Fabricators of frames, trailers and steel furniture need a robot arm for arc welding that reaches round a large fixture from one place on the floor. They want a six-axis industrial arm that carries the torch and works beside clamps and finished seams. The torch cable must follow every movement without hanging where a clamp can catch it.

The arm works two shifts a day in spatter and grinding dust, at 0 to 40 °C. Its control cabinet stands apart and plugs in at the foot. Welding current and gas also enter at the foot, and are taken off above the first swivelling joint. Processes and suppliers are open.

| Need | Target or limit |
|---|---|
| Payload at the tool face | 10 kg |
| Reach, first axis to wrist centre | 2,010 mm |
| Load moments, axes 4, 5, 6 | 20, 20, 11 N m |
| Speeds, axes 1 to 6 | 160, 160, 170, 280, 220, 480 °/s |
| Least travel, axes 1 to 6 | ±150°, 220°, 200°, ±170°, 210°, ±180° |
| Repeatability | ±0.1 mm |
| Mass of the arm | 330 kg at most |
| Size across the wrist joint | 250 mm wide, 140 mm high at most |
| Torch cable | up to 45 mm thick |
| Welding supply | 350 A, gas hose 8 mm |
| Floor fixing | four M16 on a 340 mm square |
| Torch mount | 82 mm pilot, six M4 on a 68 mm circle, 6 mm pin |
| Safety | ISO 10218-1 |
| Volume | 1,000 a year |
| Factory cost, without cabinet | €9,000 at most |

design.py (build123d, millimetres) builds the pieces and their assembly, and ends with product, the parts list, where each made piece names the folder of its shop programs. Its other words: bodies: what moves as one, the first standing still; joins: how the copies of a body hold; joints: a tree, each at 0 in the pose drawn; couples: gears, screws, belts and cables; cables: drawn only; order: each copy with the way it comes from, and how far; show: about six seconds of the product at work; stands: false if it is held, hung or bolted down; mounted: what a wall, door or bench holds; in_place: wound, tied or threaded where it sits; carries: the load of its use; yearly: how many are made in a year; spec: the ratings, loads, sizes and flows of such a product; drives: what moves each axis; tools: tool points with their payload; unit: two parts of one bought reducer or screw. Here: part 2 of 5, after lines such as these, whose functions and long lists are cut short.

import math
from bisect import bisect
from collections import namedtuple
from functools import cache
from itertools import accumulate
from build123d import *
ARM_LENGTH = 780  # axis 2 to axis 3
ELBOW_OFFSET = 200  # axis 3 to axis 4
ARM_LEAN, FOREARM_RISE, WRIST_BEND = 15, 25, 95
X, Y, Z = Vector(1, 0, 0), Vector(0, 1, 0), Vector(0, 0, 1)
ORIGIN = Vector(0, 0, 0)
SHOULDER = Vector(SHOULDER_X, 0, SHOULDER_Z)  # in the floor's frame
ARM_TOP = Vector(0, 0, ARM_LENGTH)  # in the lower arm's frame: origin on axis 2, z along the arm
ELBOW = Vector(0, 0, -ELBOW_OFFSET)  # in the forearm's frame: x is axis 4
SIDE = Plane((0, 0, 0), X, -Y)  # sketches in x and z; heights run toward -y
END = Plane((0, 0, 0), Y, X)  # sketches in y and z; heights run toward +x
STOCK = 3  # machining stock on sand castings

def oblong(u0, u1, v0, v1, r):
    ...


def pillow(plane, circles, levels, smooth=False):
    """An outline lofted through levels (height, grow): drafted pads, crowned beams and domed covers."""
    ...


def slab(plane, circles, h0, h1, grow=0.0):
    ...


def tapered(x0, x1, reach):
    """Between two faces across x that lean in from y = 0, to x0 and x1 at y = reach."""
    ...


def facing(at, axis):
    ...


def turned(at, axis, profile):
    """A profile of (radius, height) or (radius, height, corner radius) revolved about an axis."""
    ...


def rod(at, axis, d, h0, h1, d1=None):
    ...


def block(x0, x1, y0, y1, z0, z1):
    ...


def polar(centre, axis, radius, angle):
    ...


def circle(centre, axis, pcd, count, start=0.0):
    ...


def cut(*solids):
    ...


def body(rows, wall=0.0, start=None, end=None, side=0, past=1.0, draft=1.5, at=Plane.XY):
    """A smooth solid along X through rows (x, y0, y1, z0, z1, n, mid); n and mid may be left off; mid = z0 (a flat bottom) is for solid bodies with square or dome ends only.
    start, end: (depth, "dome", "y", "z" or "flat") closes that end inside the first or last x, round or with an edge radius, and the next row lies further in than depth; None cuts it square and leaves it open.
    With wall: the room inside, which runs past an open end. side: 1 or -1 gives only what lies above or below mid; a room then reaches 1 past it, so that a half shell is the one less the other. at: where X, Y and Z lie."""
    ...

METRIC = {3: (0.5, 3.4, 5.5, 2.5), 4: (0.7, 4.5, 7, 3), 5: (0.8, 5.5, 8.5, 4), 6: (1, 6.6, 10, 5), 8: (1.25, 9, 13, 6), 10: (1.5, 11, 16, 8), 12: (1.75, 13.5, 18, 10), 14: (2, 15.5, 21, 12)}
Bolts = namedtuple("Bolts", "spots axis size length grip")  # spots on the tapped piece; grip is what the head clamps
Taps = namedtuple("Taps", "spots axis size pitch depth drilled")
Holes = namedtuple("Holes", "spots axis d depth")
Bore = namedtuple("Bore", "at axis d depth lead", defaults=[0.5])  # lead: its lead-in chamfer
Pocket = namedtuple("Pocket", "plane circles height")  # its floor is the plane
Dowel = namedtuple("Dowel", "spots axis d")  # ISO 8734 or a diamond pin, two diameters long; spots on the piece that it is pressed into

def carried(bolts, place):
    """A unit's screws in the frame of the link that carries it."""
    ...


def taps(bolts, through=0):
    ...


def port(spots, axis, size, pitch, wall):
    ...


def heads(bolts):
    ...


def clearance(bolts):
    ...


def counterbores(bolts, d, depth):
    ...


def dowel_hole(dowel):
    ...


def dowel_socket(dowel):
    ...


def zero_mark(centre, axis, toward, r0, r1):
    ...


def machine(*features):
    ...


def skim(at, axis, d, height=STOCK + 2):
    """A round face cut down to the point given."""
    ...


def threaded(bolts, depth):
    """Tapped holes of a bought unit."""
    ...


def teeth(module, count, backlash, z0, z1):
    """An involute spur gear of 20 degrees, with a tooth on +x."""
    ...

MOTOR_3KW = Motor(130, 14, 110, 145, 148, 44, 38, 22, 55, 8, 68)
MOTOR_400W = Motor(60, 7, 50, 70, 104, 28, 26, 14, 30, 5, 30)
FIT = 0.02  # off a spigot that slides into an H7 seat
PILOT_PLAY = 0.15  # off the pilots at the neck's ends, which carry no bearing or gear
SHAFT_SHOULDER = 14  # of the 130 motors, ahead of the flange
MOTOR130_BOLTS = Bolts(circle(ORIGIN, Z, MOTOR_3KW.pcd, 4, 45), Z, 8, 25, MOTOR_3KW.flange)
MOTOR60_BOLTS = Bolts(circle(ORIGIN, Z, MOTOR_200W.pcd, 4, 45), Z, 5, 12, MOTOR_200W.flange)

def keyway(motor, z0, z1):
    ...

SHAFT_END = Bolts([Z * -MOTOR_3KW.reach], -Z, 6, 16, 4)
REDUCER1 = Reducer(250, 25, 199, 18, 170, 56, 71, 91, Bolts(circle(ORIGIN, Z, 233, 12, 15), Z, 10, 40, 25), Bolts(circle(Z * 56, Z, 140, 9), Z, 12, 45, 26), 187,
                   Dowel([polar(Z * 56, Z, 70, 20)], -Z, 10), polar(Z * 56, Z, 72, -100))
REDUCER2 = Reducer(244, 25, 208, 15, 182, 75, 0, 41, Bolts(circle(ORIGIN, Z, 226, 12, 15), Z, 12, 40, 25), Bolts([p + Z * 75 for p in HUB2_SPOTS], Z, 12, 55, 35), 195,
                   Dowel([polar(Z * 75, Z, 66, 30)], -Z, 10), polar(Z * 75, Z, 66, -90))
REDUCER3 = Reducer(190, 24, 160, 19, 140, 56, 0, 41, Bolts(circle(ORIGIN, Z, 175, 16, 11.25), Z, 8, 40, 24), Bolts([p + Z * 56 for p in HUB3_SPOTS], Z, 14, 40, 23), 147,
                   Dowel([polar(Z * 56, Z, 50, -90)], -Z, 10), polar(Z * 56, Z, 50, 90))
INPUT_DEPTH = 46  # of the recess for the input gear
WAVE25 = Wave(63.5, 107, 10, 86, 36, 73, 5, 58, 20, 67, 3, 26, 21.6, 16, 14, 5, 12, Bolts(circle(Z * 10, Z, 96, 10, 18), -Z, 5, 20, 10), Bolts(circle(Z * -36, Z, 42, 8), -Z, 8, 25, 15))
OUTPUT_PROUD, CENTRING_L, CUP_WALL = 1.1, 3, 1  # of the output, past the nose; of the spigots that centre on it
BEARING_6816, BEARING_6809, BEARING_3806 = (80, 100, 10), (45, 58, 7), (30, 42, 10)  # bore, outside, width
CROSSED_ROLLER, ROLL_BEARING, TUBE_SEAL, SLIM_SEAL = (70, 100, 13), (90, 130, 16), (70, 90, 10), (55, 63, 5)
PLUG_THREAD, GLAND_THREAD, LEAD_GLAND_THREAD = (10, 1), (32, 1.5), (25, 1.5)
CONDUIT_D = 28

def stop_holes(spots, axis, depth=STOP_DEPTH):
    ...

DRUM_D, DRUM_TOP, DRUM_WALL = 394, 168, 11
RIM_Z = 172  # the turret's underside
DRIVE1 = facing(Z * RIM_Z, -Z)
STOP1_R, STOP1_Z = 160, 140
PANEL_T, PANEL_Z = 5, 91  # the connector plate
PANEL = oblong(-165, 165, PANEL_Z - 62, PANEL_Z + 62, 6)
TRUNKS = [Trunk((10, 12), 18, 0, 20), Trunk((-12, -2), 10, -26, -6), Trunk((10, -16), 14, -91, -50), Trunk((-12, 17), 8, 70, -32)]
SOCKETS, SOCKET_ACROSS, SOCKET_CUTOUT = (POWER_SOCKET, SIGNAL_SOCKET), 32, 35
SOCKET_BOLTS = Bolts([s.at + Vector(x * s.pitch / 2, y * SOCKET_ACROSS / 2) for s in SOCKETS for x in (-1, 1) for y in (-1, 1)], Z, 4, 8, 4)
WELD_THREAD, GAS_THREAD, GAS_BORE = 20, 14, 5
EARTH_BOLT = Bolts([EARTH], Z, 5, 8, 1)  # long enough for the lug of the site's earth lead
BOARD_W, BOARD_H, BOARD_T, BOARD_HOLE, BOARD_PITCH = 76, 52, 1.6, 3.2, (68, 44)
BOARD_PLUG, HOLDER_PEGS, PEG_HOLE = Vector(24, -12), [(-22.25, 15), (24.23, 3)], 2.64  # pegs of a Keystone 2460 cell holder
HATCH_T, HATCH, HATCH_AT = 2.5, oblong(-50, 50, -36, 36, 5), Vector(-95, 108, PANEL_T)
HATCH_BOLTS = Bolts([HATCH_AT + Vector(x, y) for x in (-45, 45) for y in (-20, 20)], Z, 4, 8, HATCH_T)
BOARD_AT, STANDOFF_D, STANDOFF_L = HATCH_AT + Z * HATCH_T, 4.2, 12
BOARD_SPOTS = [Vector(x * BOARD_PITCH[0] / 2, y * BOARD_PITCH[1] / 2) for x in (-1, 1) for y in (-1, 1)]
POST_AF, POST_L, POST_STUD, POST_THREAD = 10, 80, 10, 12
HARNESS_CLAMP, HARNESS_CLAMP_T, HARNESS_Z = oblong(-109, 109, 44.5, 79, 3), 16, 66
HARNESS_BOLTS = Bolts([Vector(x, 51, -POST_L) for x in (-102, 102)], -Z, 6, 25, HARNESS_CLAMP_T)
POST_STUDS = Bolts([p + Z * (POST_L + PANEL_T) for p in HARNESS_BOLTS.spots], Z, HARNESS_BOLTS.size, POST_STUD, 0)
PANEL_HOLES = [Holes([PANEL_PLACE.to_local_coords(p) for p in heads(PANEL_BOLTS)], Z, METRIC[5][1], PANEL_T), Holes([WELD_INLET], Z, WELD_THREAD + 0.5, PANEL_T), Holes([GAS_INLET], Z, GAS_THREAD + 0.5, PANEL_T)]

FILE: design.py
STANDOFF_HOLES = Holes([p + Z * HATCH_T for p in BOARD_SPOTS], Z, STANDOFF_D, HATCH_T)
HATCH_HOLES = Holes([p - HATCH_AT for p in heads(HATCH_BOLTS)], Z, METRIC[4][1], HATCH_T)
PANEL_CUTOUTS = [oblong(p.X - w / 2, p.X + w / 2, p.Y - h / 2, p.Y + h / 2, 2) for p, w, h in (*((s.at, s.cutout, SOCKET_CUTOUT) for s in SOCKETS), (HATCH_AT, BOARD_W + 3, BOARD_H + 3))]
PANEL_TAPS = [taps(bolts, PANEL_T) for bolts in (SOCKET_BOLTS, EARTH_BOLT, HATCH_BOLTS, POST_STUDS)]


def make_connector_plate():
    with BuildPart() as plate:
        add(slab(Plane.XY, PANEL, 0, PANEL_T))
        cut(*(slab(Plane.XY, window, 0, PANEL_T) for window in PANEL_CUTOUTS))
        machine(*PANEL_HOLES, *PANEL_TAPS)
    return plate.part


def make_clamp_post():
    with BuildPart() as post:
        with BuildSketch():
            RegularPolygon(POST_AF / 2, 6, major_radius=False)
        extrude(amount=POST_L)
        add(rod(ORIGIN, Z, POST_STUDS.size, -POST_STUD, 0))
        machine(Holes([Z * POST_L], Z, HARNESS_BOLTS.size, POST_THREAD))
    return post.part


def make_harness_clamp():
    with BuildPart() as clamp:
        add(slab(Plane.XY, HARNESS_CLAMP, -POST_L - HARNESS_CLAMP_T, -POST_L))
        machine(clearance(HARNESS_BOLTS), *(Holes([Vector(-line.base_y, HARNESS_Z, -POST_L)], Z, line.d, HARNESS_CLAMP_T) for line in TRUNKS))
    return clamp.part


def make_battery_hatch():
    with BuildPart() as hatch:
        add(slab(Plane.XY, HATCH, 0, HATCH_T))
        machine(HATCH_HOLES, STANDOFF_HOLES)
    return hatch.part


def make_socket(size):
    half, insert = size.pitch / 2, size.cutout / 2 - 2
    with BuildPart() as socket:
        add(slab(Plane.XY, oblong(-half - 5, half + 5, -21.5, 21.5, 4), 0, SOCKET_BOLTS.grip))
        add([slab(Plane.XY, oblong(5 - half, half - 5, -21, 21, 4), 0, 29), slab(Plane.XY, oblong(-insert, insert, -17, 17, 2), -14, 0)])
        add(rod((0, 0, 17), X, 8, 0.5 - half, half - 0.5))
        cut(slab(Plane.XY, oblong(-insert - 1, insert + 1, -17, 17, 2), 22, 29))
        with GridLocations(size.pitch, SOCKET_ACROSS, 2, 2):
            Hole(METRIC[4][1] / 2)
    return socket.part


def make_battery_board():
    with BuildPart() as board:
        with BuildSketch():
            Rectangle(BOARD_W, BOARD_H)
            with Locations(*BOARD_SPOTS):
                Circle(BOARD_HOLE / 2, mode=Mode.SUBTRACT)
            with Locations(*HOLDER_PEGS):
                Circle(PEG_HOLE / 2, mode=Mode.SUBTRACT)
        extrude(amount=BOARD_T)
    return board.part


# ---------------------------------------------------------------- turret
RIM_D, RIM_TOP, TURRET_WALL = 464, 195, 12
RING_D, RING_Y, MOTOR2_Y, WEB_Y, WEB_T = 270, -130, -58, -85, 20  # the shoulder ring and the web under it
# the skirt: z, sides in y, front, rear, fullness
HULL = [(188, -205, 205, 205, -205, 2), (250, -205, 203, 208, -203, 2.1), (320, -210, 198, 232, -200, 2.4), (400, -225, 186, 286, -185, 3), (455, -240, 175, 316, -165, 3.6),
        (505, -250, 165, 323, -145, 4), (545, -250, 160, 316, -130, 4), (590, -250, 155, 291, -115, 4)]
HULL_ROWS = [(z, y0, y1, -front, -rear, n, -(front + rear) / 2) for z, y0, y1, front, rear, n in HULL]
SKIRT_NOSE_R, SKIRT_LIP_R, RIM_BLEND, RING_BLEND = 14, 4, 10, 6
UPRIGHT = Plane((0, 0, 0), Z, -X)
HULL_EDGE = [(MOTOR2_Y - 2, 575), (-35, 520), (5, 462), (55, 400), (130, 330), (215, 283)]  # y, z of the wall's sloping top
BOX_Z, DECK_Z = 277, 280  # the junction box as cast, and under its cover
SIDE_Y, SIDE_X0, SIDE_X1, SIDE_WALL = -226, -150, 68, 12  # the side box
SIDE_BOX = [(SIDE_X0 + 14, 222, 14), (-40, 192, 14), (SIDE_X1 - 14, 196, 14), (SIDE_X1 - 14, 246, 14), (20, BOX_Z - 14, 14), (SIDE_X0 + 14, BOX_Z - 14, 14)]
REAR_ARC, REAR_HOLLOW = (-70, 0, 160), (SIDE_X0 - 25, -165, -25)
JUNCTION_BOX = [(SIDE_X0 + 13, -160, 10), (-20, -160, 10), (-10, -90, 10), (-88, 166, 14), (REAR_ARC[0], REAR_ARC[1], REAR_ARC[2] + 2)]
TOP_COVER = [(SIDE_X0 + 7, SIDE_Y + 10, 6), (-126, SIDE_Y + 10, 6), (-102, -70, 8), (-102, 112, 8), (-121, 143, 9), REAR_ARC, (REAR_HOLLOW[0] + 1, REAR_HOLLOW[1], REAR_HOLLOW[2])]
DECK = [*TOP_COVER[:2], (-112, -118, 8), (-116, -40, 8), (-132, -14, -10), (-132, 106, -10), *TOP_COVER[4:]]  # the cast flange under it
COVER_T = 2.5
TOP_BOLTS = Bolts([*(polar((REAR_ARC[0], REAR_ARC[1], DECK_Z), Z, REAR_ARC[2] - 7, a) for a in (112, 147, 182, 217)), Vector(-135, -205, DECK_Z), Vector(-125, -140, DECK_Z)], Z, 5, 10, COVER_T)
SIDE_BOLTS = Bolts([Vector(x, SIDE_Y, z) for x, z in ((-143, 264), (-141, 217), (-40, 185), (58, 191), (59, 252), (-30, 270))], -Y, 5, 10, COVER_T)
WELD_OUTLET, GAS_OUTLET = Vector(-90, SIDE_Y - COVER_T, 240), Vector(-120, SIDE_Y - COVER_T, 252)
# The robot is lifted on three legs: the two eyes, and a third eye that is screwed into the shoulder ring for the lift
# It travels with the arm 30 degrees back and the forearm upright. The centre of mass is then at (-37, -40), the hook's way is free, and the legs carry 192, 61 and 36 of the 240 kg that an inclined M12 eye bears.
EYES, LIFT_POINT = [Vector(-80, -98, DECK_Z), Vector(-70, 168, DECK_Z)], SHOULDER + Vector(0, -72, RING_D / 2 - 2)
WELL_DRAIN = Holes([Vector(-205, 30, RIM_Z)], -Z, 10, RIM_TOP + 2 - RIM_Z)  # drips outside the drum
# Every line passes the cover in a split entry frame, which clamps it and keeps it off the edge
ENTRY_X, ENTRY_H = -120, 16
ENTRY_WINDOW, ENTRY_FRAME = oblong(ENTRY_X - 12, ENTRY_X + 12, -61, 96, 4), oblong(ENTRY_X - 17, ENTRY_X + 17, -76, 111, 5)
ENTRY_BOLTS = Bolts([Vector(ENTRY_X, y, COVER_T) for y in (-69, 104)], Z, 5, 20, ENTRY_H)
MOTOR_LEADS = [(70, 10), (88, 6), (42, 10), (56, 6)]  # y and diameter: power and encoder of motor 1, then of motor 2
CONDUIT_PORT, SPARE_PORT, DRAIN_PORT = Vector(SIDE_X0 + 2, -195, 243), Vector(SIDE_X1 - 2, -195, 236), Vector(SIDE_X1 - 2, -200, 208)  # the last one drains the side box
REEL_PADS, REEL_Y = (-40, 40), 212  # for the wire reel's bracket

# the first stage of axis 1
MODULE1, PINION1, GEAR1, GEAR1_Z0, GEAR1_Z1 = 2, 28, 84, 212, 230
MOTOR1_ANGLE, MOTOR1_Z = 75, 266
MOTOR1_AT = polar(Z * MOTOR1_Z, Z, MODULE1 * (PINION1 + GEAR1) / 2, MOTOR1_ANGLE)
MOTOR1 = Plane(MOTOR1_AT, polar(ORIGIN, Z, 1, MOTOR1_ANGLE + 90), Z)
GEAR_ROOM_D, GEAR_ROOM_Z, PINION_ROOM_D, PINION_ROOM_Z = 180, 233, 84, 199
JUNCTION_AT, JUNCTION_SIZE = Vector(-135, 45, 214), (60, 124, 30)
JUNCTION_BOLTS = Bolts([JUNCTION_AT + Vector(-18, y) for y in (-50, 50)], Z, 5, 16, 6)

DRIVE2_Y = -93
DRIVE2 = facing(SHOULDER + Y * DRIVE2_Y, -Y)
MOTOR2 = Plane(SHOULDER + Y * MOTOR2_Y, -X, Y)
CASE1_BOLTS, CASE2_BOLTS = carried(REDUCER1.case, DRIVE1), carried(REDUCER2.case, DRIVE2)
MOTOR1_BOLTS, MOTOR2_BOLTS = carried(MOTOR130_BOLTS, MOTOR1), carried(MOTOR130_BOLTS, MOTOR2)
STRIKER1_HOLE = stop_holes([Vector(STOP1_R, 0, RIM_Z)], -Z, 38)
STOP2_SPOTS = [polar(SHOULDER + Y * (WEB_Y - 1), -Y, 160, a) for a in (-91, 209)]
STOP2_HOLES = stop_holes(STOP2_SPOTS, -Y)

# the turret's seats and faces
CASE1_SEAT = Bore(Z * RIM_Z, -Z, REDUCER1.pilot, REDUCER1.spigot)
GEAR_BEARING_FACE = skim(Z * GEAR_ROOM_Z, -Z, 124)
GEAR_BEARING_SEAT = Bore(Z * GEAR_ROOM_Z, -Z, BEARING_6816[1] + 2 * FIT, BEARING_6816[2])  # only the inner ring is tight; this one slides in, with retaining compound
SEAL_Z = GEAR_ROOM_Z + BEARING_6816[2] + 1 + TUBE_SEAL[2]
TUBE_SEAL_SEAT = Bore(Z * (GEAR_ROOM_Z + BEARING_6816[2]), -Z, TUBE_SEAL[1], TUBE_SEAL[2] + 1)
MOTOR1_FACE = Pocket(MOTOR1, oblong(-68, 68, -68, 68, 24), STOCK + 2)
MOTOR1_SEAT = Bore(MOTOR1_AT, Z, MOTOR_3KW.pilot, 8)
FILLERS1 = [polar(Z * MOTOR1_Z, Z, 72, a) for a in (165, 215)]  # grease in, air out
FILLER1_FACES = [skim(p, Z, 30) for p in FILLERS1]
JUNCTION_FACE = Pocket(facing(JUNCTION_AT, Z), oblong(-31, -5, -65, 65, 10.5), STOCK + 2)
CASE2_ROOM = Bore(SHOULDER + Y * RING_Y, -Y, REDUCER2.flange_d + 4, DRIVE2_Y - RING_Y, 1)
CASE2_SEAT = Bore(DRIVE2.origin, -Y, REDUCER2.pilot, REDUCER2.spigot)
RING_FACE = skim(SHOULDER + Y * RING_Y, -Y, RING_D + 12)
STOP2_FACES = [skim(p, -Y, 44) for p in STOP2_SPOTS]
EYE_FACES = [skim(p, Z, 38) for p in (EYES[1], LIFT_POINT)]
TURRET_MARKS = [zero_mark(Z * RIM_Z, -Z, X, DRUM_D / 2 - 5, RIM_D / 2 + 1), zero_mark(SHOULDER + Y * RING_Y, -Y, X, CASE2_ROOM.d / 2 - 1, RING_D / 2 + 1)]
MOTOR2_FACE = skim(MOTOR2.origin, Y, 212)
MOTOR2_WALL = MOTOR2_Y - DRIVE2_Y - REDUCER2.spigot
MOTOR2_SEAT = Bore(MOTOR2.origin, Y, MOTOR_3KW.pilot, MOTOR2_WALL)
FILLER2 = MOTOR2.origin + Z * 84
REEL_TAPS = taps(Bolts([Vector(x, REEL_Y, z) for x in REEL_PADS for z in (215, 262)], Y, 8, 10, 0))
PORT_FACES = [skim(CONDUIT_PORT, -X, 46, 8), skim(SPARE_PORT, X, 40, 8), skim(DRAIN_PORT, X, 20, 8)]
TURRET_TAPS = [taps(CASE1_BOLTS), taps(MOTOR1_BOLTS), taps(JUNCTION_BOLTS), taps(TOP_BOLTS), taps(Bolts([*EYES, LIFT_POINT], Z, 12, 20.5, 0)), port(FILLERS1, Z, *PLUG_THREAD, MOTOR1_Z - GEAR_ROOM_Z + STOCK),
               taps(CASE2_BOLTS), taps(SIDE_BOLTS), taps(MOTOR2_BOLTS), port([FILLER2], Y, *PLUG_THREAD, MOTOR2_WALL), REEL_TAPS,
               port([CONDUIT_PORT], -X, *GLAND_THREAD, SIDE_WALL), port([SPARE_PORT], X, *GLAND_THREAD, SIDE_WALL), port([DRAIN_PORT], X, *PLUG_THREAD, SIDE_WALL)]


def shoulder_ring():
    return turned(SHOULDER, Y, [(0, RING_Y - STOCK), (RING_D / 2, RING_Y - STOCK), (RING_D / 2, MOTOR2_Y - 1, 8), (104, MOTOR2_Y - 1), (102, MOTOR2_Y + STOCK), (0, MOTOR2_Y + STOCK)])


@cache
def turret_skin():
    with BuildPart() as skirt:
        add(body(HULL_ROWS, draft=0, at=UPRIGHT))
        with BuildSketch(END):
            with BuildLine():
                Spline(HULL_EDGE)
                Polyline(HULL_EDGE[-1], (HULL_EDGE[-1][0], RIM_TOP - 5), (WEB_Y, RIM_TOP - 5), (WEB_Y, HULL_EDGE[0][1]), HULL_EDGE[0])
            make_face()
        extrude(amount=400, both=True, mode=Mode.INTERSECT)
        with BuildSketch(SIDE):
            Polygon((-300, BOX_Z - 3), (-45, BOX_Z - 3), (10, 400), (66, 520), (130, 600), (-300, 600), align=None)
        extrude(amount=300, both=True, mode=Mode.SUBTRACT)
        fillet(skirt.edges().sort_by_distance((270, WEB_Y, 380))[0], SKIRT_NOSE_R)
        fillet(skirt.edges().sort_by_distance((250, 90, 365))[0], SKIRT_LIP_R)
    with BuildPart() as skin:
        add(skirt.part)
        add(turned(ORIGIN, Z, [(0, RIM_TOP - 5), (199, RIM_TOP - 5), (198, 216, 25), (95, 272, 30), (0, 272)]))
        add(turned(ORIGIN, Z, [(0, RIM_Z - STOCK), (RIM_D / 2, RIM_Z - STOCK), (RIM_D / 2 - 0.7, RIM_TOP, 6), (0, RIM_TOP)]))
        fillet(skin.edges(Select.NEW), RIM_BLEND)
        add(shoulder_ring())
        fillet(skin.edges(Select.NEW).filter_by(GeomType.CIRCLE).sort_by(SortBy.LENGTH)[-1], RING_BLEND)
        add(pillow(Plane.XY, JUNCTION_BOX, [(RIM_TOP - 4, 1), (BOX_Z - 1, -1)]))
        add(slab(SIDE, SIDE_BOX, 100, -SIDE_Y + STOCK))
        add([slab(Plane.XY, DECK, BOX_Z - 8, DECK_Z + STOCK), *(rod(p, Z, 36, -32, STOCK, 33) for p in EYES)])
        add([rod(p, -Y, 38, -10, STOCK) for p in STOP2_SPOTS])
        add([pillow(Plane.XY, oblong(x - 12, x + 12, 190, REEL_Y + STOCK, 4), [(RIM_TOP - 4, 1), (BOX_Z, -1)]) for x in REEL_PADS])
    return skin.part


@cache
def turret_well():
    """The open well round motor 1, the junction box and the side box."""
    with BuildPart() as well:
        add(body(HULL_ROWS, TURRET_WALL, draft=0, at=UPRIGHT))
        add(block(-300, 400, WEB_Y + WEB_T, 300, RIM_TOP + 1, 580), mode=Mode.INTERSECT)
        add(slab(Plane.XY, [(-128, -118, 14), (-108, -50, 10), (-90, 136, 14), (REAR_ARC[0], REAR_ARC[1], REAR_ARC[2] - 15)], RIM_TOP + 1, DECK_Z + 20))
        add(slab(SIDE, oblong(-134, -54, 214, BOX_Z - 13, 10), 50, 150))
        add(slab(SIDE, SIDE_BOX, 138, 260, -SIDE_WALL))
        add(turned(ORIGIN, Z, [(128, RIM_TOP + 1, 4), (186, RIM_TOP + 1, 4), (186, 208, 4), (128, 240, 6)]) & block(-40, 110, -200, WEB_Y - 2, RIM_Z, BOX_Z))
        cut(shoulder_ring(), turned(ORIGIN, Z, [(0, RIM_Z), (130, RIM_Z), (129, 208, 5), (104, 208, 4), (102, MOTOR1_Z - 16, 12), (62, MOTOR1_Z - 16), (56, MOTOR1_Z - 2, 4), (0, MOTOR1_Z - 2)]))
        cut(slab(MOTOR1, oblong(-66, 66, -66, 66, 24), -30, STOCK), rod(MOTOR1_AT, Z, PINION_ROOM_D + 26, -80, -20), *(rod(p, Z, 24, -30, STOCK) for p in FILLERS1), rod(EYES[0], Z, 30, -30, 0))
        cut(slab(Plane.XY, [(EYES[1].X, EYES[1].Y, 16), (EYES[1].X - 7, EYES[1].Y + 16, 16)], RIM_Z, DECK_Z + 10))
        cut(rod(STRIKER1_HOLE.spots[0], Z, 46, 0, STRIKER1_HOLE.depth + 8), *(rod(p, Y, 40, 0, STOP2_HOLES.depth + 8) for p in STOP2_SPOTS))
        cut(slab(JUNCTION_FACE.plane, oblong(-28, -8, -62, 62, 8), -30, STOCK), *(rod(p, Z, 18, -90, 30) for p in TOP_BOLTS.spots[:4]))
    return well.part


def gear_room():
    with BuildPart() as room:
        add(turned(ORIGIN, Z, [(0, RIM_Z - 30), (GEAR_ROOM_D / 2 + 1, RIM_Z - 30), (GEAR_ROOM_D / 2, GEAR_ROOM_Z + 2, 3), (60, GEAR_ROOM_Z + 2), (58, GEAR_ROOM_Z - STOCK), (38, GEAR_ROOM_Z - STOCK), (38, MOTOR1_Z + 10), (0, MOTOR1_Z + 10)]))
        add(turned(MOTOR1_AT, Z, [(0, PINION_ROOM_Z - MOTOR1_Z), (PINION_ROOM_D / 2, PINION_ROOM_Z - MOTOR1_Z, 5), (PINION_ROOM_D / 2 + 1, -12), (MOTOR_3KW.pilot / 2 - STOCK, -8), (MOTOR_3KW.pilot / 2 - STOCK, 10), (0, 10)]))
    return room.part


def shoulder_room():
    return turned(SHOULDER, Y, [(0, RING_Y - 30), (CASE2_ROOM.d / 2 - STOCK, RING_Y - 30), (CASE2_ROOM.d / 2 - STOCK, DRIVE2_Y - STOCK), (REDUCER2.pilot / 2 - STOCK, DRIVE2_Y - STOCK),
                                (REDUCER2.pilot / 2 - STOCK, DRIVE2_Y + REDUCER2.spigot - STOCK), (MOTOR_3KW.pilot / 2 - STOCK, DRIVE2_Y + REDUCER2.spigot - STOCK), (MOTOR_3KW.pilot / 2 - STOCK, MOTOR2_Y + 10), (0, MOTOR2_Y + 10)])


def make_turret():
    with BuildPart() as turret:
        add(turret_skin())
        cut(turret_well())
        cut(gear_room(), shoulder_room())
        cut(block(-300, 300, -300, 300, 150, RIM_Z), block(-300, -58, -300, 200, DECK_Z, DECK_Z + 5), block(-200, 100, -300, SIDE_Y, 150, 290), block(-70, 70, REEL_Y, 240, RIM_TOP + 3, 290))
        machine(GEAR_BEARING_FACE, MOTOR1_FACE, *FILLER1_FACES, JUNCTION_FACE, RING_FACE, *STOP2_FACES, MOTOR2_FACE, *PORT_FACES, *EYE_FACES)
        machine(CASE1_SEAT, GEAR_BEARING_SEAT, TUBE_SEAL_SEAT, MOTOR1_SEAT, CASE2_ROOM, CASE2_SEAT, MOTOR2_SEAT)
        machine(STRIKER1_HOLE, STOP2_HOLES, WELL_DRAIN, *TURRET_TAPS, *TURRET_MARKS)
    return turret.part


TOP_HOLES = Holes([Vector(p.X, p.Y, COVER_T) for p in TOP_BOLTS.spots], Z, METRIC[5][1], COVER_T)
SIDE_HOLES = [Holes([Vector(p.X, p.Z, COVER_T) for p in spots], Z, d, COVER_T) for spots, d in ((SIDE_BOLTS.spots, METRIC[5][1]), ([WELD_OUTLET], WELD_THREAD + 0.5), ([GAS_OUTLET], GAS_THREAD + 0.5))]


def make_top_cover():
    with BuildPart() as cover:
        add(slab(Plane.XY, TOP_COVER, 0, COVER_T))
        cut(slab(Plane.XY, ENTRY_WINDOW, 0, COVER_T))
        machine(TOP_HOLES, taps(ENTRY_BOLTS, COVER_T))
    return cover.part


def make_entry_frame():
    with BuildPart() as frame:
        add(slab(Plane.XY, ENTRY_FRAME, COVER_T, COVER_T + ENTRY_H))
        cut(*(rod((ENTRY_X, y, COVER_T), Z, d, 0, ENTRY_H) for y, d in (*((line.turret_y, line.d) for line in TRUNKS), *MOTOR_LEADS)))
        machine(clearance(ENTRY_BOLTS))
    return frame.part


def make_side_cover():
    with BuildPart() as cover:
        add(slab(Plane.XY, SIDE_BOX, 0, COVER_T))
        machine(*SIDE_HOLES)
    return cover.part


BACKLASH = 0.1
PINION1_Z = GEAR1_Z0 - MOTOR1_Z - 2  # in the motor's frame
PINION1_HUB = 40
END_WASHER_D, END_WASHER_T = 30, SHAFT_END.grip - 1


def make_pinion():
    with BuildPart() as pinion:
        add(teeth(MODULE1, PINION1, BACKLASH, PINION1_Z, GEAR1_Z1 - MOTOR1_Z + 1))
        add(rod(ORIGIN, Z, PINION1_HUB, PINION1_Z, -SHAFT_SHOULDER))
        machine(Bore(Z * -SHAFT_SHOULDER, Z, MOTOR_3KW.shaft, -SHAFT_SHOULDER - PINION1_Z))
        cut(keyway(MOTOR_3KW, PINION1_Z, 0))
    return pinion.part


def make_centre_gear():
    foot, journal = RIM_Z + REDUCER1.spigot - 2 - INPUT_DEPTH + 0.1, BEARING_6816[0] / 2 + 0.01
    with BuildPart() as gear:
        add(teeth(MODULE1, GEAR1, BACKLASH, GEAR1_Z0, GEAR1_Z1))
        add([rod(ORIGIN, Z, REDUCER1.input_d - 0.2, foot, GEAR1_Z0), rod(ORIGIN, Z, BEARING_6816[0] + 6, GEAR1_Z1, GEAR_ROOM_Z)])
        add(turned(Z * GEAR_ROOM_Z, Z, [(0, 0), (journal, 0), (journal, BEARING_6816[2] - 1), (journal - 0.5, BEARING_6816[2]), (0, BEARING_6816[2])]))
        cut(rod(ORIGIN, Z, REDUCER1.bore + 1, foot, SEAL_Z))
    return gear.part


def make_junction(size, bolts, at):
    """A block of keyed plug connectors."""
    with BuildPart() as junction:
        add(slab(Plane.XY, oblong(-size[0] / 2, size[0] / 2, -size[1] / 2, size[1] / 2, 3), 0, size[2]))
        local = bolts._replace(spots=[at.to_local_coords(p) for p in bolts.spots], axis=Z)
        machine(clearance(local), counterbores(local, METRIC[bolts.size][2] + 1.5, size[2] - bolts.grip))
    return junction.part


# ---------------------------------------------------------------- lower arm
HUB2_D, HUB2_IN, HUB2_OUT = 244, -133, -205
HUB3_D, HUB3_IN, HUB3_OUT = 176, -120, -160
ARM_WALL = 9
# along the arm: outer and inner face in y, half depth fore and aft
ARM_SHAPE = [(-HUB2_D / 2, -213, -124, HUB2_D / 2), (15, -215, -124, 121), (70, -228, -127, 114), (135, -258, -150, 99), (200, -286, -187, 87), (255, -303, -206, 80), (320, -310, -215, 76), (390, -308, -217, 75),
             (450, -299, -213, 75), (525, -279, -196, 75), (585, -254, -172, 76), (640, -229, -145, 79), (700, -203, -116, 84), (765, -183, -112, 88), (ARM_LENGTH + HUB3_D / 2, -178, -112, HUB3_D / 2)]
ARM_ROWS = [(z, y0, y1, -half, half, 7, 0) for z, y0, y1, half in ARM_SHAPE]
LOW_WINDOW = [(0, -30, 138), (0, 188, 44)]
TOP_WINDOW = [(0, 645, 48), (107, 738, -30), (100, 790, 16), (100, 880, 10), (-100, 880, 10), (-100, 790, 16), (-107, 738, -30)]
CLAMP_SEATS = [(-320, -289, 267), (-289, -255, 539)]  # y outside, y inside, z
CLAMP_W, CLAMP_H, CLAMP_L, CLAMP_PITCH = 48, 36, 18, 26
CLAMP_BOLTS = [Bolts([Vector(x * CLAMP_PITCH / 2, inside, z) for x in (-1, 1)], -Y, 5, 35, 29) for _, inside, z in CLAMP_SEATS]
LUG2_Z0, LUG2_Z1, LUG2_Y, LUG2_W = 141, 178, -89, 50
DRIVE3_Y = -79
HUB2, HUB3 = facing(Y * DRIVE2_Y, -Y), facing(ARM_TOP + Y * DRIVE3_Y, -Y)
HUB2_BOLTS, HUB3_BOLTS = carried(REDUCER2.output, HUB2), carried(REDUCER3.output, HUB3)
HUB2_FLOOR, HUB3_FLOOR = DRIVE2_Y - REDUCER2.length, DRIVE3_Y - REDUCER3.length
STOP3_R = 118
STRIKER3_HOLE = stop_holes([polar(ARM_TOP + Y * HUB3_IN, -Y, STOP3_R, -123)], Y, 30)
ARM_DOWELS = [carried(REDUCER2.dowel, HUB2), carried(REDUCER3.dowel, HUB3)]
DRAIN2 = HUB2.from_local_coords(REDUCER2.drain) + Y * (HUB2_OUT + 2 - HUB2_FLOOR)
DRAIN3 = HUB3.from_local_coords(REDUCER3.drain) + Y * (HUB3_OUT + 2 - HUB3_FLOOR)

# the hubs' seats and faces
HUB2_FACE, HUB3_FACE = skim(Y * HUB2_IN, Y, 256, 10), skim(ARM_TOP + Y * HUB3_IN, Y, 276, 10)
HUB2_ROOM = Bore(Y * HUB2_IN, Y, REDUCER2.pilot + 2, HUB2_IN - HUB2_FLOOR - 3)
HUB2_SEAT = Bore(Y * (HUB2_FLOOR + 3), Y, REDUCER2.output_d, 3)
HUB3_ROOM = Bore(ARM_TOP + Y * HUB3_IN, Y, REDUCER3.pilot + 2, HUB3_IN - HUB3_FLOOR - 3)
HUB3_SEAT = Bore(ARM_TOP + Y * (HUB3_FLOOR + 3), Y, REDUCER3.output_d, 3)
HUB_RELIEFS = [Bore(seat.at - Y * seat.depth, Y, 30, 0.5, 0) for seat in (HUB2_SEAT, HUB3_SEAT)]  # run-out of the wheel that grinds the seat's floor
ARM_SPOTFACES = [counterbores(HUB2_BOLTS, 20, 3), counterbores(HUB3_BOLTS, 24, 3), Holes([DRAIN2 - Y * 3, DRAIN3 - Y * 3], -Y, 20, 3), *(counterbores(b, 10, 6) for b in CLAMP_BOLTS)]
ARM_HOLES = [clearance(b) for b in (HUB2_BOLTS, HUB3_BOLTS, *CLAMP_BOLTS)]
ARM_TAPS = [port([DRAIN2], -Y, *PLUG_THREAD, HUB2_FLOOR - DRAIN2.Y), port([DRAIN3], -Y, *PLUG_THREAD, HUB3_FLOOR - DRAIN3.Y)]
ARM_MARKS = [zero_mark(room.at, Y, X, room.d / 2 - 1, d / 2 + 1) for room, d in ((HUB2_ROOM, HUB2_D), (HUB3_ROOM, HUB3_D))]


@cache
def arm_skin():
    stop = STRIKER3_HOLE.spots[0]
    with BuildPart() as skin:
        add(body(ARM_ROWS, start=(HUB2_D / 2, "y"), end=(HUB3_D / 2, "y"), at=UPRIGHT))
        for outside, inside, z in CLAMP_SEATS:
            add(pillow(END, oblong(outside, inside, z - 10, z + 10, 3), [(-23, -0.7), (0, 0), (23, -0.7)]))
        add(pillow(END, oblong(-185, LUG2_Y, LUG2_Z0, LUG2_Z1, 5), [(-LUG2_W / 2, -0.7), (0, 0), (LUG2_W / 2, -0.7)]))
        add(pillow(END, oblong(-150, HUB3_IN + STOCK, stop.Z - 17, stop.Z + 15, 3), [(stop.X - 17, -1), (0, 1), (6, 0)]))
    return skin.part


@cache
def arm_rooms():
    with BuildPart() as rooms:
        add(body(ARM_ROWS[3:12], ARM_WALL, past=2, at=UPRIGHT))
        cut(*(block(-30, 30, -340, inside, z - 12, z + 12) for _, inside, z in CLAMP_SEATS))
        add(slab(SIDE, LOW_WINDOW, -HUB2_OUT, 320))
        add(slab(SIDE, TOP_WINDOW, -HUB3_OUT, 270) - block(-70, 70, HUB3_OUT - 30, 0, 580, ARM_ROWS[11][0]))
    return rooms.part


def hub_recess(face, room):
    """A hub's face and recess as cast."""
    r, floor, top = room.d / 2 - STOCK, STOCK - room.depth, face.depth + 12
    return turned(room.at, Y, [(0, floor), (r, floor, 4), (r, STOCK), (face.d / 2, STOCK), (face.d / 2, top), (0, top)])


def make_lower_arm():
    with BuildPart() as arm:
        add(arm_skin())
        cut(arm_rooms(), hub_recess(HUB2_FACE, HUB2_ROOM), hub_recess(HUB3_FACE, HUB3_ROOM))
        machine(HUB2_FACE, HUB3_FACE)
        machine(HUB2_ROOM, HUB2_SEAT, HUB3_ROOM, HUB3_SEAT, *ARM_SPOTFACES)
        machine(STRIKER3_HOLE, *HUB_RELIEFS, *ARM_HOLES, *ARM_TAPS, *map(dowel_hole, ARM_DOWELS), *ARM_MARKS)
    return arm.part


CLAMP_OWN = Bolts([X * (x * CLAMP_PITCH / 2) for x in (-1, 1)], -Z, 5, 35, 29)


def make_conduit_clamp():
    with BuildPart() as clamp:
        add(slab(SIDE, oblong(-CLAMP_W / 2, CLAMP_W / 2, 0, CLAMP_H + 4, 4), -CLAMP_L / 2, CLAMP_L / 2))
        cut(rod(Z * (CLAMP_H / 2 + 4), Y, CONDUIT_D, -CLAMP_L, CLAMP_L))
        machine(threaded(CLAMP_OWN, 8))
    return clamp.part


# ---------------------------------------------------------------- elbow
BARREL_X0, BARREL_X1, BARREL_D, COLLAR_D, ELBOW_WALL = 100, 315, 140, 158, 7  # the barrel of axis 4, with the ring at its mouth
ELBOW_Y0, ELBOW_Y1 = -56, 22
COLUMN, COLUMN_EDGES, ELBOW_BLEND = [(0, -ELBOW_OFFSET, 110), (268, -62, 22), (160, -30, 20), (66, -54, -45)], (14, 6), 10
COLUMN_ROOM = [(140, -132, 20), (228, -56, 16), (196, -48, 14)]
MOTOR3_Y, MOTOR3_ROOM_D = -40, 178
DRIVE3 = facing(ELBOW + Y * DRIVE3_Y, -Y)
MOTOR3 = Plane(ELBOW + Y * MOTOR3_Y, Z, Y)
# Axis 4: the motor and its reducer lie beside the barrel. In a closed room with grease, the reducer's pinion turns a wheel on the drive tube,
# which runs in a crossed roller bearing at the barrel's mouth and a ball bearing behind, and whose bore takes the torch cable
MODULE4, PINION4, WHEEL4, WHEEL4_X0, WHEEL4_X1, BACKLASH4 = 1.5, 70, 84, 105, 125, 0.08
MOTOR4_Y, LOBE_R0, LOBE_R1, LOBE_X1 = MODULE4 * (PINION4 + WHEEL4) / 2, 76, 65, 182
LOBE = [(0, 0, LOBE_R0), (MOTOR4_Y, 0, LOBE_R1)]
GEAR4_ROOM = [(0, 0, 66.5), (MOTOR4_Y, 0, 56)]
DRIVE4 = facing((WHEEL4_X1 + WAVE25.reach, MOTOR4_Y, 0), X)
OUTPUT4 = Plane(DRIVE4.origin, polar(ORIGIN, X, 1, 180 / PINION4), X)  # a gap of the pinion faces the wheel
BULKHEAD_X, COIL_ROOM_X, BEARING4_X = 140, 178, 286
MOUTH_X = BEARING4_X + ROLL_BEARING[2] - 2.1  # the bearing stands proud of it, and centres the ring
ROLL_PLATE_W, ROLL_PLATE_T, ROLL_PLATE_SPIGOT = 80, 10, 4
MOTOR4 = Plane((LOBE_X1 + ROLL_PLATE_T, MOTOR4_Y, 0), -Z, X)
PAD_Y = -86
CAP = oblong(110, 262, -66, 76, 46)
CAP_PARTING, CAP_Y, CAP_WALL = -128, -156, 4
CAP_LEVELS = [(-CAP_PARTING, 0), (139, -2), (148, -8), (154, -18), (-CAP_Y, -32)]
SPOUT, SPOUT_D, SPOUT_BORE = Vector(105, CAP_PARTING, -82), 52, 40
SPOUT_WAY = Vector(-math.sin(math.radians(FOREARM_RISE)), 0, -math.cos(math.radians(FOREARM_RISE)))
CAP_BOLTS = Bolts([Vector(x, PAD_Y, z) for x, z in ((253, 26), (253, -16), (192, -57), (170, 67))], -Y, 4, 45, 37)
FEEDER_PADS, FEEDER_Z = (150, 212), 88  # for the wire feeder's bracket
STOP3_SPOTS = [polar(DRIVE3.origin, -Y, STOP3_R, a) for a in (-31, 56)]
LEAD_PORT = Vector(180, ELBOW_Y1 + 2, -100)
STOP3_HOLES = stop_holes(STOP3_SPOTS, -Y)
# The plugs of axis 3 stand clear of the motor's flange and end blind; a smaller hole leads on from each, inside the reducer's O-ring
FILLERS3 = Taps(circle(MOTOR3.origin, Y, 146, 2), Y, *PLUG_THREAD, 10, 12)
GREASE_WAYS3 = Holes(circle(DRIVE3.origin + Y * REDUCER3.spigot, Y, 138, 2), -Y, 5, 9)


def on_lobe(share, angle):
    """A place in the middle of the gear room's rim, share of the way from axis 4 to the motor."""
    return polar((BARREL_X0, MOTOR4_Y * share, 0), X, LOBE_R0 + (LOBE_R1 - LOBE_R0) * share - 4.5, angle)


CASE3_BOLTS, CASE4_BOLTS, MOTOR3_BOLTS = carried(REDUCER3.case, DRIVE3), carried(WAVE25.case, DRIVE4), carried(MOTOR130_BOLTS, MOTOR3)
ROLL_PLATE_OWN = Bolts([Vector(x, y, -ROLL_PLATE_T) for x in (-33, 33) for y in (-33, 33)], Z, 5, 20, ROLL_PLATE_T)
ROLL_PLATE_BOLTS = carried(ROLL_PLATE_OWN, MOTOR4)
GEAR_COVER_T = 8
GEAR_COVER_BOLTS = Bolts([on_lobe(share, side * angle) for share, angle in ((0, 148), (0, 85), (0.6, 85), (1, 65)) for side in (-1, 1)] + [on_lobe(1, 0)], -X, 4, 16, GEAR_COVER_T)
GEAR_COVER_DOWELS = [Dowel([on_lobe(*place)], -X, 4) for place in ((0, 180), (1, 32))]  # they centre the cover's seal on the wheel
RING4_BOLTS = Bolts(circle(X * MOUTH_X, X, 144, 8, 22.5), X, 5, 20, 9)
ELBOW_JUNCTION, ELBOW_JUNCTION_SIZE = facing((150, PAD_Y, 14), -Y), (30, 56, 22)
ELBOW_JUNCTION_BOLTS = Bolts([ELBOW_JUNCTION.origin + Z * z for z in (-20, 20)], -Y, 4, 12, 5)
# Each wrist motor has a round power lead and a screened encoder lead. The four lie two by two, and are coiled loosely round the drive tube's waist:
# at the ends of the roll the coil reaches from radius 33 to 60, between a tube of 28.5 and a wall of 63
WRIST_LEAD_D, COIL_R, COIL_QUARTERS, COIL_X, COIL_PITCH = 6, 45, 13, 200, 14
LEAD_CLAMP, LEAD_CLAMP_T = facing((COIL_X, PAD_Y, COIL_R), -Y), 16
LEAD_CLAMP_OWN = Bolts([X * x for x in (-19, 19)], Z, 4, 25, LEAD_CLAMP_T)
LEAD_CLAMP_BOLTS = carried(LEAD_CLAMP_OWN, LEAD_CLAMP)

# the elbow's seats and faces
CASE3_FACE = skim(DRIVE3.origin, -Y, 212)
CASE3_SEAT = Bore(DRIVE3.origin, -Y, REDUCER3.pilot, REDUCER3.spigot)
STOP3_FACES = [skim(p, -Y, 48) for p in STOP3_SPOTS]
ELBOW_MARK = zero_mark(DRIVE3.origin, -Y, X, REDUCER3.flange_d / 2 - 1, 101)
MOTOR3_FACE = skim(MOTOR3.origin, Y, MOTOR3_ROOM_D - 6, STOCK + 1)
MOTOR3_WALL = MOTOR3_Y - DRIVE3_Y - REDUCER3.spigot

MOTOR3_SEAT = Bore(MOTOR3.origin, Y, MOTOR_3KW.pilot, MOTOR3_WALL)
LEAD_FACE = skim(LEAD_PORT, Y, 44, 15)
BEARING4_SEAT = Bore(X * MOUTH_X, X, ROLL_BEARING[1] + FIT, MOUTH_X - BEARING4_X)  # the middle of H7
BEARING4_SHOULDER = Bore(X * BEARING4_X, X, 118, 16, 0)
BULKHEAD_FACE = skim(X * BULKHEAD_X, -X, 2 * GEAR4_ROOM[0][2], STOCK + 1)
TUBE_BEARING_SEAT = Bore(X * BULKHEAD_X, -X, BEARING_6816[1] + 2 * FIT, BEARING_6816[2] + 0.5)  # the crossed roller bearing locates the tube; this ring slides in, with retaining compound
CASE4_FACE = skim(DRIVE4.origin + X * WAVE25.flange, -X, 2 * GEAR4_ROOM[1][2], STOCK + 1)
CASE4_WALL = LOBE_X1 - DRIVE4.origin.X - WAVE25.flange
CASE4_SEAT = Bore(DRIVE4.origin + X * WAVE25.flange, -X, WAVE25.spigot_d, CASE4_WALL)
LOBE_FACE_Y = MOTOR4_Y - ROLL_PLATE_W / 2 - 2  # the face under the motor's plate ends here
CASE4_THROUGH = CASE4_BOLTS._replace(spots=[p for p in CASE4_BOLTS.spots if p.Y > LOBE_FACE_Y])
CASE4_BLIND = CASE4_BOLTS._replace(spots=[p for p in CASE4_BOLTS.spots if p.Y < LOBE_FACE_Y])  # the two beside the barrel end in its wall
LOBE_TAPS = [taps(CASE4_THROUGH, CASE4_WALL), taps(CASE4_BLIND), taps(ROLL_PLATE_BOLTS, CASE4_WALL)]
FEEDER_TAPS = taps(Bolts([Vector(x, y, FEEDER_Z) for x in FEEDER_PADS for y in (-18, 18)], Z, 6, 10, 0))
ELBOW_TAPS = [taps(CASE3_BOLTS), taps(CAP_BOLTS), taps(ELBOW_JUNCTION_BOLTS), taps(MOTOR3_BOLTS), FILLERS3,
              port([LEAD_PORT], Y, *LEAD_GLAND_THREAD, ELBOW_WALL + 2), taps(RING4_BOLTS), taps(GEAR_COVER_BOLTS), taps(LEAD_CLAMP_BOLTS), FEEDER_TAPS]


def pad_blend():
    """The cove between the column's flank and the pad of the cable cover."""
    flank = -ELBOW_Y0 - 0.3
    with BuildPart() as cove:
        add(slab(SIDE, CAP, flank - 5, flank, 2 * ELBOW_BLEND))
        add(slab(SIDE, CAP, flank - 2, flank + 2 * ELBOW_BLEND, -1.2))
        fillet(cove.edges(Select.NEW), ELBOW_BLEND + 2)
        add(pillow(SIDE, COLUMN, [(flank - 6, -COLUMN_EDGES[0] - 1.7), (flank + 2 * ELBOW_BLEND, -COLUMN_EDGES[0] - 4)]), mode=Mode.INTERSECT)
    return cove.part


@cache
def elbow_skin():
    with BuildPart() as skin:
        add(pillow(SIDE, COLUMN, [(-ELBOW_Y1, -0.6), (0, 0), (-ELBOW_Y0, -1.5)]))
        for k, radius in zip((0, -1), COLUMN_EDGES):
            fillet(skin.faces().sort_by(Axis.Y)[k].edges(), radius)
        add(rod(ELBOW, -Y, 206, 30, -DRIVE3_Y + STOCK, 198))
        fillet(skin.edges(Select.NEW), ELBOW_BLEND)
        barrel = turned(ORIGIN, X, [(0, BARREL_X0 - 10), (BARREL_D / 2, BARREL_X0 - 10), (BARREL_D / 2 + 2, 240, 30), (COLLAR_D / 2, 268, 30), (COLLAR_D / 2, MOUTH_X + 10), (0, MOUTH_X + 10)])
        add(barrel & tapered(BARREL_X0 - 2, MOUTH_X + 1, 180))
        fillet(skin.edges(Select.NEW), ELBOW_BLEND)
        add(slab(END, LOBE, BARREL_X0 - 10, LOBE_X1 + 10) & tapered(BARREL_X0 - 2, LOBE_X1 + 2, 180))
        add(pillow(SIDE, CAP, [(-20, -8), (0, 1), (-PAD_Y + STOCK, -1.5)]))
        add(pad_blend())
        add([pillow(SIDE, oblong(x - 13, x + 13, 50, FEEDER_Z + STOCK, 4), [(-30, -1), (0, 0), (30, -1)]) for x in FEEDER_PADS])
        add([pillow(SIDE, [(p.X, p.Z, 21), (p.X * 0.7, ELBOW.Z + (p.Z - ELBOW.Z) * 0.7, 26)], [(-14, -6), (0, 1), (-DRIVE3_Y + STOCK, -1.5)]) for p in STOP3_SPOTS])
        add(rod(LEAD_PORT, Y, 40, -6, STOCK, 38))
    return skin.part


@cache
def elbow_rooms():
    """The barrel, the gear room, the window under the cable cover with its notch for the wrist's leads, and the column."""
    r, shoulder, seat, behind = BARREL_D / 2 - ELBOW_WALL, BEARING4_SHOULDER.d / 2 - STOCK, BEARING4_SEAT.d / 2 - STOCK, BULKHEAD_X + TUBE_BEARING_SEAT.depth + 6
    with BuildPart() as rooms:
        add(turned(ORIGIN, X, [(0, BULKHEAD_X - 10), (46, BULKHEAD_X - 10), (46, behind), (52, behind, 3), (52, COIL_ROOM_X), (r, COIL_ROOM_X, 5), (r + 1, BEARING4_X - 20), (shoulder, BEARING4_X - 10),
                               (shoulder, BEARING4_X + STOCK), (seat, BEARING4_X + STOCK), (seat, MOUTH_X + 35), (0, MOUTH_X + 35)]))
        add(slab(END, GEAR4_ROOM, BARREL_X0 - 35, BULKHEAD_X - STOCK, 0.5))
        add(rod(CASE4_SEAT.at, X, CASE4_FACE.d + 0.6, -45, -STOCK))
        add([slab(SIDE, oblong(LOBE_X1 - 2, 240, -52, 24, 8), 25, 110), slab(SIDE, oblong(COIL_X - 12, COIL_X + 12, 0, COIL_R + 11, 6), 25, 110)])
        add(slab(SIDE, COLUMN_ROOM, ELBOW_WALL - ELBOW_Y1, -ELBOW_Y0 - ELBOW_WALL))
    return rooms.part


def elbow_drive_room():
    r, wall_y = MOTOR_3KW.pilot / 2 - STOCK, DRIVE3_Y + REDUCER3.spigot - STOCK
    return turned(ELBOW, Y, [(0, DRIVE3_Y - 30), (REDUCER3.pilot / 2 - STOCK, DRIVE3_Y - 30), (REDUCER3.pilot / 2 - STOCK, wall_y), (r, wall_y), (r, MOTOR3_Y + STOCK), (MOTOR3_ROOM_D / 2, MOTOR3_Y + STOCK, 3),
                             (MOTOR3_ROOM_D / 2 + 8, 0), (MOTOR3_ROOM_D / 2 + 7, ELBOW_Y1 + 25), (0, ELBOW_Y1 + 25)])


def make_elbow():
    with BuildPart() as elbow:
        add(elbow_skin())
        cut(elbow_rooms(), elbow_drive_room())
        cut(block(MOUTH_X, 330, -100, 100, -100, 100), block(BARREL_X0 - 10, BARREL_X0, -100, 200, -LOBE_R0 - 1, 100), block(100, 280, -100, PAD_Y, -80, 90), block(120, 240, -50, 50, FEEDER_Z, 100))
        cut(block(LOBE_X1, LOBE_X1 + 20, LOBE_FACE_Y, 200, -80, 80))
        machine(CASE3_FACE, *STOP3_FACES, MOTOR3_FACE, LEAD_FACE, BULKHEAD_FACE, CASE4_FACE)
        machine(CASE3_SEAT, MOTOR3_SEAT, BEARING4_SEAT, BEARING4_SHOULDER, CASE4_SEAT, TUBE_BEARING_SEAT)
        machine(*ELBOW_TAPS, *LOBE_TAPS)
        machine(STOP3_HOLES, GREASE_WAYS3, ELBOW_MARK, *map(dowel_hole, GEAR_COVER_DOWELS))
    return elbow.part


CAP_COUNTERBORES = counterbores(CAP_BOLTS, 8, 34)
# The ribs of a split holder lie in the conduit's corrugations, and the tip of a screw locks the holder in the spout
GROMMET_L, GROMMET_D = 16, SPOUT_BORE - 0.6
SPOUT_BOLT = Bolts([SPOUT - SPOUT_WAY * 7 + Y * (SPOUT_D / 2 - 1.5)], Y, 5, 8, 0)
SPOUT_SEAT = counterbores(SPOUT_BOLT, 10, 3)
SPOUT_TAP = taps(SPOUT_BOLT, (SPOUT_D - SPOUT_BORE) / 2)


@cache
def cap_skin():
    with BuildPart() as skin:
        add([pillow(SIDE, CAP, [(-PAD_Y - STOCK, -1.5), CAP_LEVELS[0]]), pillow(SIDE, CAP, CAP_LEVELS, smooth=True)])
        add(turned(SPOUT, -SPOUT_WAY, [(0, 0), (SPOUT_D / 2, 0), (SPOUT_D / 2 - 1.5, 30), (SPOUT_D / 2 - 1, 85), (0, 85)]))
    return skin.part


def cap_room():
    with BuildPart() as room:
        add(pillow(SIDE, CAP, [(-PAD_Y - 25, -7), (-CAP_PARTING, -CAP_WALL - 0.5), (138, -CAP_WALL - 2), (145, -CAP_WALL - 7), (150, -CAP_WALL - 16), (-CAP_Y - CAP_WALL, -CAP_WALL - 28)]))
        cut(*(rod(p, -Y, 15, -40, 80) for p in CAP_BOLTS.spots))
        add(rod(SPOUT, -SPOUT_WAY, SPOUT_BORE, -25, 80))
    return room.part


def make_cable_cover():
    with BuildPart() as cover:
        add(cap_skin())
        cut(cap_room(), block(50, 300, PAD_Y, 0, -150, 100))
        machine(CAP_COUNTERBORES, clearance(CAP_BOLTS), SPOUT_SEAT, SPOUT_TAP)
    return cover.part


CONDUIT_END, CONDUIT_WAY = SPOUT - SPOUT_WAY * (GROMMET_L / 2), Y * 0.45 - SPOUT_WAY


def make_conduit_grommet():
    """Its bore leans toward the lower arm's window; the ribs are left out"""
    with BuildPart() as grommet:
        add(rod(SPOUT, -SPOUT_WAY, GROMMET_D, 0, GROMMET_L))
        cut(rod(CONDUIT_END, CONDUIT_WAY.normalized(), CONDUIT_D, -20, 20))
        machine(Holes(SPOUT_BOLT.spots, Y, SPOUT_BOLT.size + 0.1, SPOUT_BOLT.length + 0.3))
    return grommet.part


# The gear cover's own frame: x and y are the elbow's y and z, z = 0 is its outer face.
GEAR_COVER = END.offset(BARREL_X0 - GEAR_COVER_T)
FILLERS4 = [Vector(62, z, GEAR_COVER_T) for z in (-48, 48)]  # grease in and out, beside the mesh
GEAR_COVER_HOLES = [Holes([GEAR_COVER.to_local_coords(p) for p in GEAR_COVER_BOLTS.spots], Z, METRIC[4][1], GEAR_COVER_T), Holes([Z * GEAR_COVER_T], Z, SLIM_SEAL[0] + 2, GEAR_COVER_T)]
GEAR_COVER_SOCKETS = dowel_socket(GEAR_COVER_DOWELS[0])._replace(spots=[GEAR_COVER.to_local_coords(dowel.spots[0]) for dowel in GEAR_COVER_DOWELS], axis=Z)
GEAR_COVER_PORTS = port(FILLERS4, Z, *PLUG_THREAD, GEAR_COVER_T)
SEAL4_SEAT = Bore(Z * GEAR_COVER_T, Z, SLIM_SEAL[1], SLIM_SEAL[2])


def make_gear_cover():
    with BuildPart() as cover:
        add(slab(Plane.XY, LOBE, 0, GEAR_COVER_T))
        machine(*GEAR_COVER_HOLES, GEAR_COVER_SOCKETS, GEAR_COVER_PORTS, SEAL4_SEAT)
    return cover.part


# The motor's plate closes the front of the gear room, and centres the motor on the reducer. It is drawn in the motor's frame.
ROLL_PLATE = oblong(-ROLL_PLATE_W / 2, ROLL_PLATE_W / 2, -ROLL_PLATE_W / 2, ROLL_PLATE_W / 2, 7)
ROLL_PLATE_BACK, ROLL_PLATE_SPIGOT_D = -ROLL_PLATE_T - ROLL_PLATE_SPIGOT, WAVE25.spigot_d - FIT
ROLL_PLATE_BORE = Bore(ORIGIN, Z, MOTOR_400W.pilot, -ROLL_PLATE_BACK)
ROLL_PLATE_TAPS = taps(MOTOR60_BOLTS)._replace(depth=6.5, drilled=8)


def make_roll_motor_plate():
    r = ROLL_PLATE_SPIGOT_D / 2
    with BuildPart() as plate:
        add(slab(Plane.XY, ROLL_PLATE, -ROLL_PLATE_T, 0))
        add(turned(ORIGIN, Z, [(0, ROLL_PLATE_BACK), (r - 0.5, ROLL_PLATE_BACK), (r, ROLL_PLATE_BACK + 0.5), (r, 0), (0, 0)]))
        machine(ROLL_PLATE_BORE, ROLL_PLATE_TAPS, clearance(ROLL_PLATE_OWN))
    return plate.part


# The pinion is two discs, drawn in the reducer's frame. They are turned against each other in the play of their screws, until the wheel has 0.03 of play
# at its tightest place: 1.6 arc minutes
PINION4_W, PINION4_SET = (WHEEL4_X1 - WHEEL4_X0) / 2, 0.07  # each disc's turn, in degrees
PINION4_Z, PINION4_SPIGOT_D, PINION4_SPIGOT_L = -WAVE25.reach - PINION4_W, 26, 4
PINION4_PROFILE = [(0, PINION4_Z - PINION4_SPIGOT_L), ((PINION4_SPIGOT_D - FIT) / 2 - 0.5, PINION4_Z - PINION4_SPIGOT_L), ((PINION4_SPIGOT_D - FIT) / 2, PINION4_Z - PINION4_SPIGOT_L + 0.5), ((PINION4_SPIGOT_D - FIT) / 2, PINION4_Z),
                   (0, PINION4_Z)]
DISC4_BORE = Bore(Z * PINION4_Z, Z, PINION4_SPIGOT_D, PINION4_W)
DISC4_DISH = Bore(Z * (PINION4_Z - PINION4_W), -Z, 58, 2 * PINION4_W - WAVE25.output.grip, 0)


def centring_spigot(unit, z):
    """From the face at z into the centring bore of a strain wave unit's output."""
    r = (unit.centring - FIT) / 2
    return [(0, z + CENTRING_L), (r - 0.5, z + CENTRING_L), (r, z + CENTRING_L - 0.5), (r, z), (0, z)]


def make_roll_pinion():
    with BuildPart() as pinion:
        add(teeth(MODULE4, PINION4, BACKLASH4, PINION4_Z, -WAVE25.reach))
        add([turned(ORIGIN, Z, PINION4_PROFILE), turned(ORIGIN, Z, centring_spigot(WAVE25, -WAVE25.reach))])
        machine(clearance(WAVE25.output))
    return pinion.part


def make_pinion_disc():
    with BuildPart() as disc:
        add(teeth(MODULE4, PINION4, BACKLASH4, PINION4_Z - PINION4_W, PINION4_Z))
        machine(DISC4_BORE, DISC4_DISH, clearance(WAVE25.output))
    return disc.part


# Wheel, drive tube, flange and ring are drawn along z as they lie along axis 4
TORCH_BORE, TUBE4_PCD, TUBE4_WAIST_D, TUBE4_HEAD_D = 50, 68, 57, 100
TUBE4_X0, TUBE4_WAIST_X0, TUBE4_HEAD_X = WHEEL4_X1 - 4, 156, BEARING4_X - 8
FLANGE4_X0, FLANGE4_X1, FLANGE4_D = BEARING4_X + ROLL_BEARING[2], 320, 112
FLANGE4_HUB, FLANGE4_R = FLANGE4_X0 - 3, (FLANGE4_D - PILOT_PLAY) / 2
TUBE4_X1 = FLANGE4_HUB - 0.5  # short of the flange, so that the two clamp the bearing's inner ring
WHEEL4_BOLTS = Bolts(circle(Z * TUBE4_X0, Z, TUBE4_PCD, 10), -Z, 6, 20, 9.5)
FLANGE4_BOLTS = Bolts(circle(Z * TUBE4_X1, Z, TUBE4_PCD, 10)[1:], Z, 6, 25, 14)  # the leads pass in the place of the first
TUBE4_DOWELS = [Dowel([polar(Z * x, Z, TUBE4_PCD / 2, angle)], axis, 6) for x, angle, axis in ((TUBE4_X0, 270, -Z), (TUBE4_X1, 90, Z))]
NECK_OWN, NECK_OWN_DOWEL = Bolts(circle(Z * FLANGE4_X1, Z, 92, 6, 30), Z, 8, 20, 8), Dowel([polar(Z * FLANGE4_X1, Z, 46, 180)], -Z, 6)
LEAD_SLOT_R, LEAD_SLOT_W, LEAD_SLOT_L, LEAD_GRIP_L = 35.5, 13, 27, 12  # it passes the leads' plugs, one after the other
LEAD_SLOT = oblong(LEAD_SLOT_R - LEAD_SLOT_W / 2, LEAD_SLOT_R + LEAD_SLOT_W / 2, -LEAD_SLOT_L / 2, LEAD_SLOT_L / 2, 5.5)
JOURNAL4_R, HUB4_R = BEARING_6816[0] / 2 + 0.01, (ROLL_BEARING[0] - 0.01) / 2
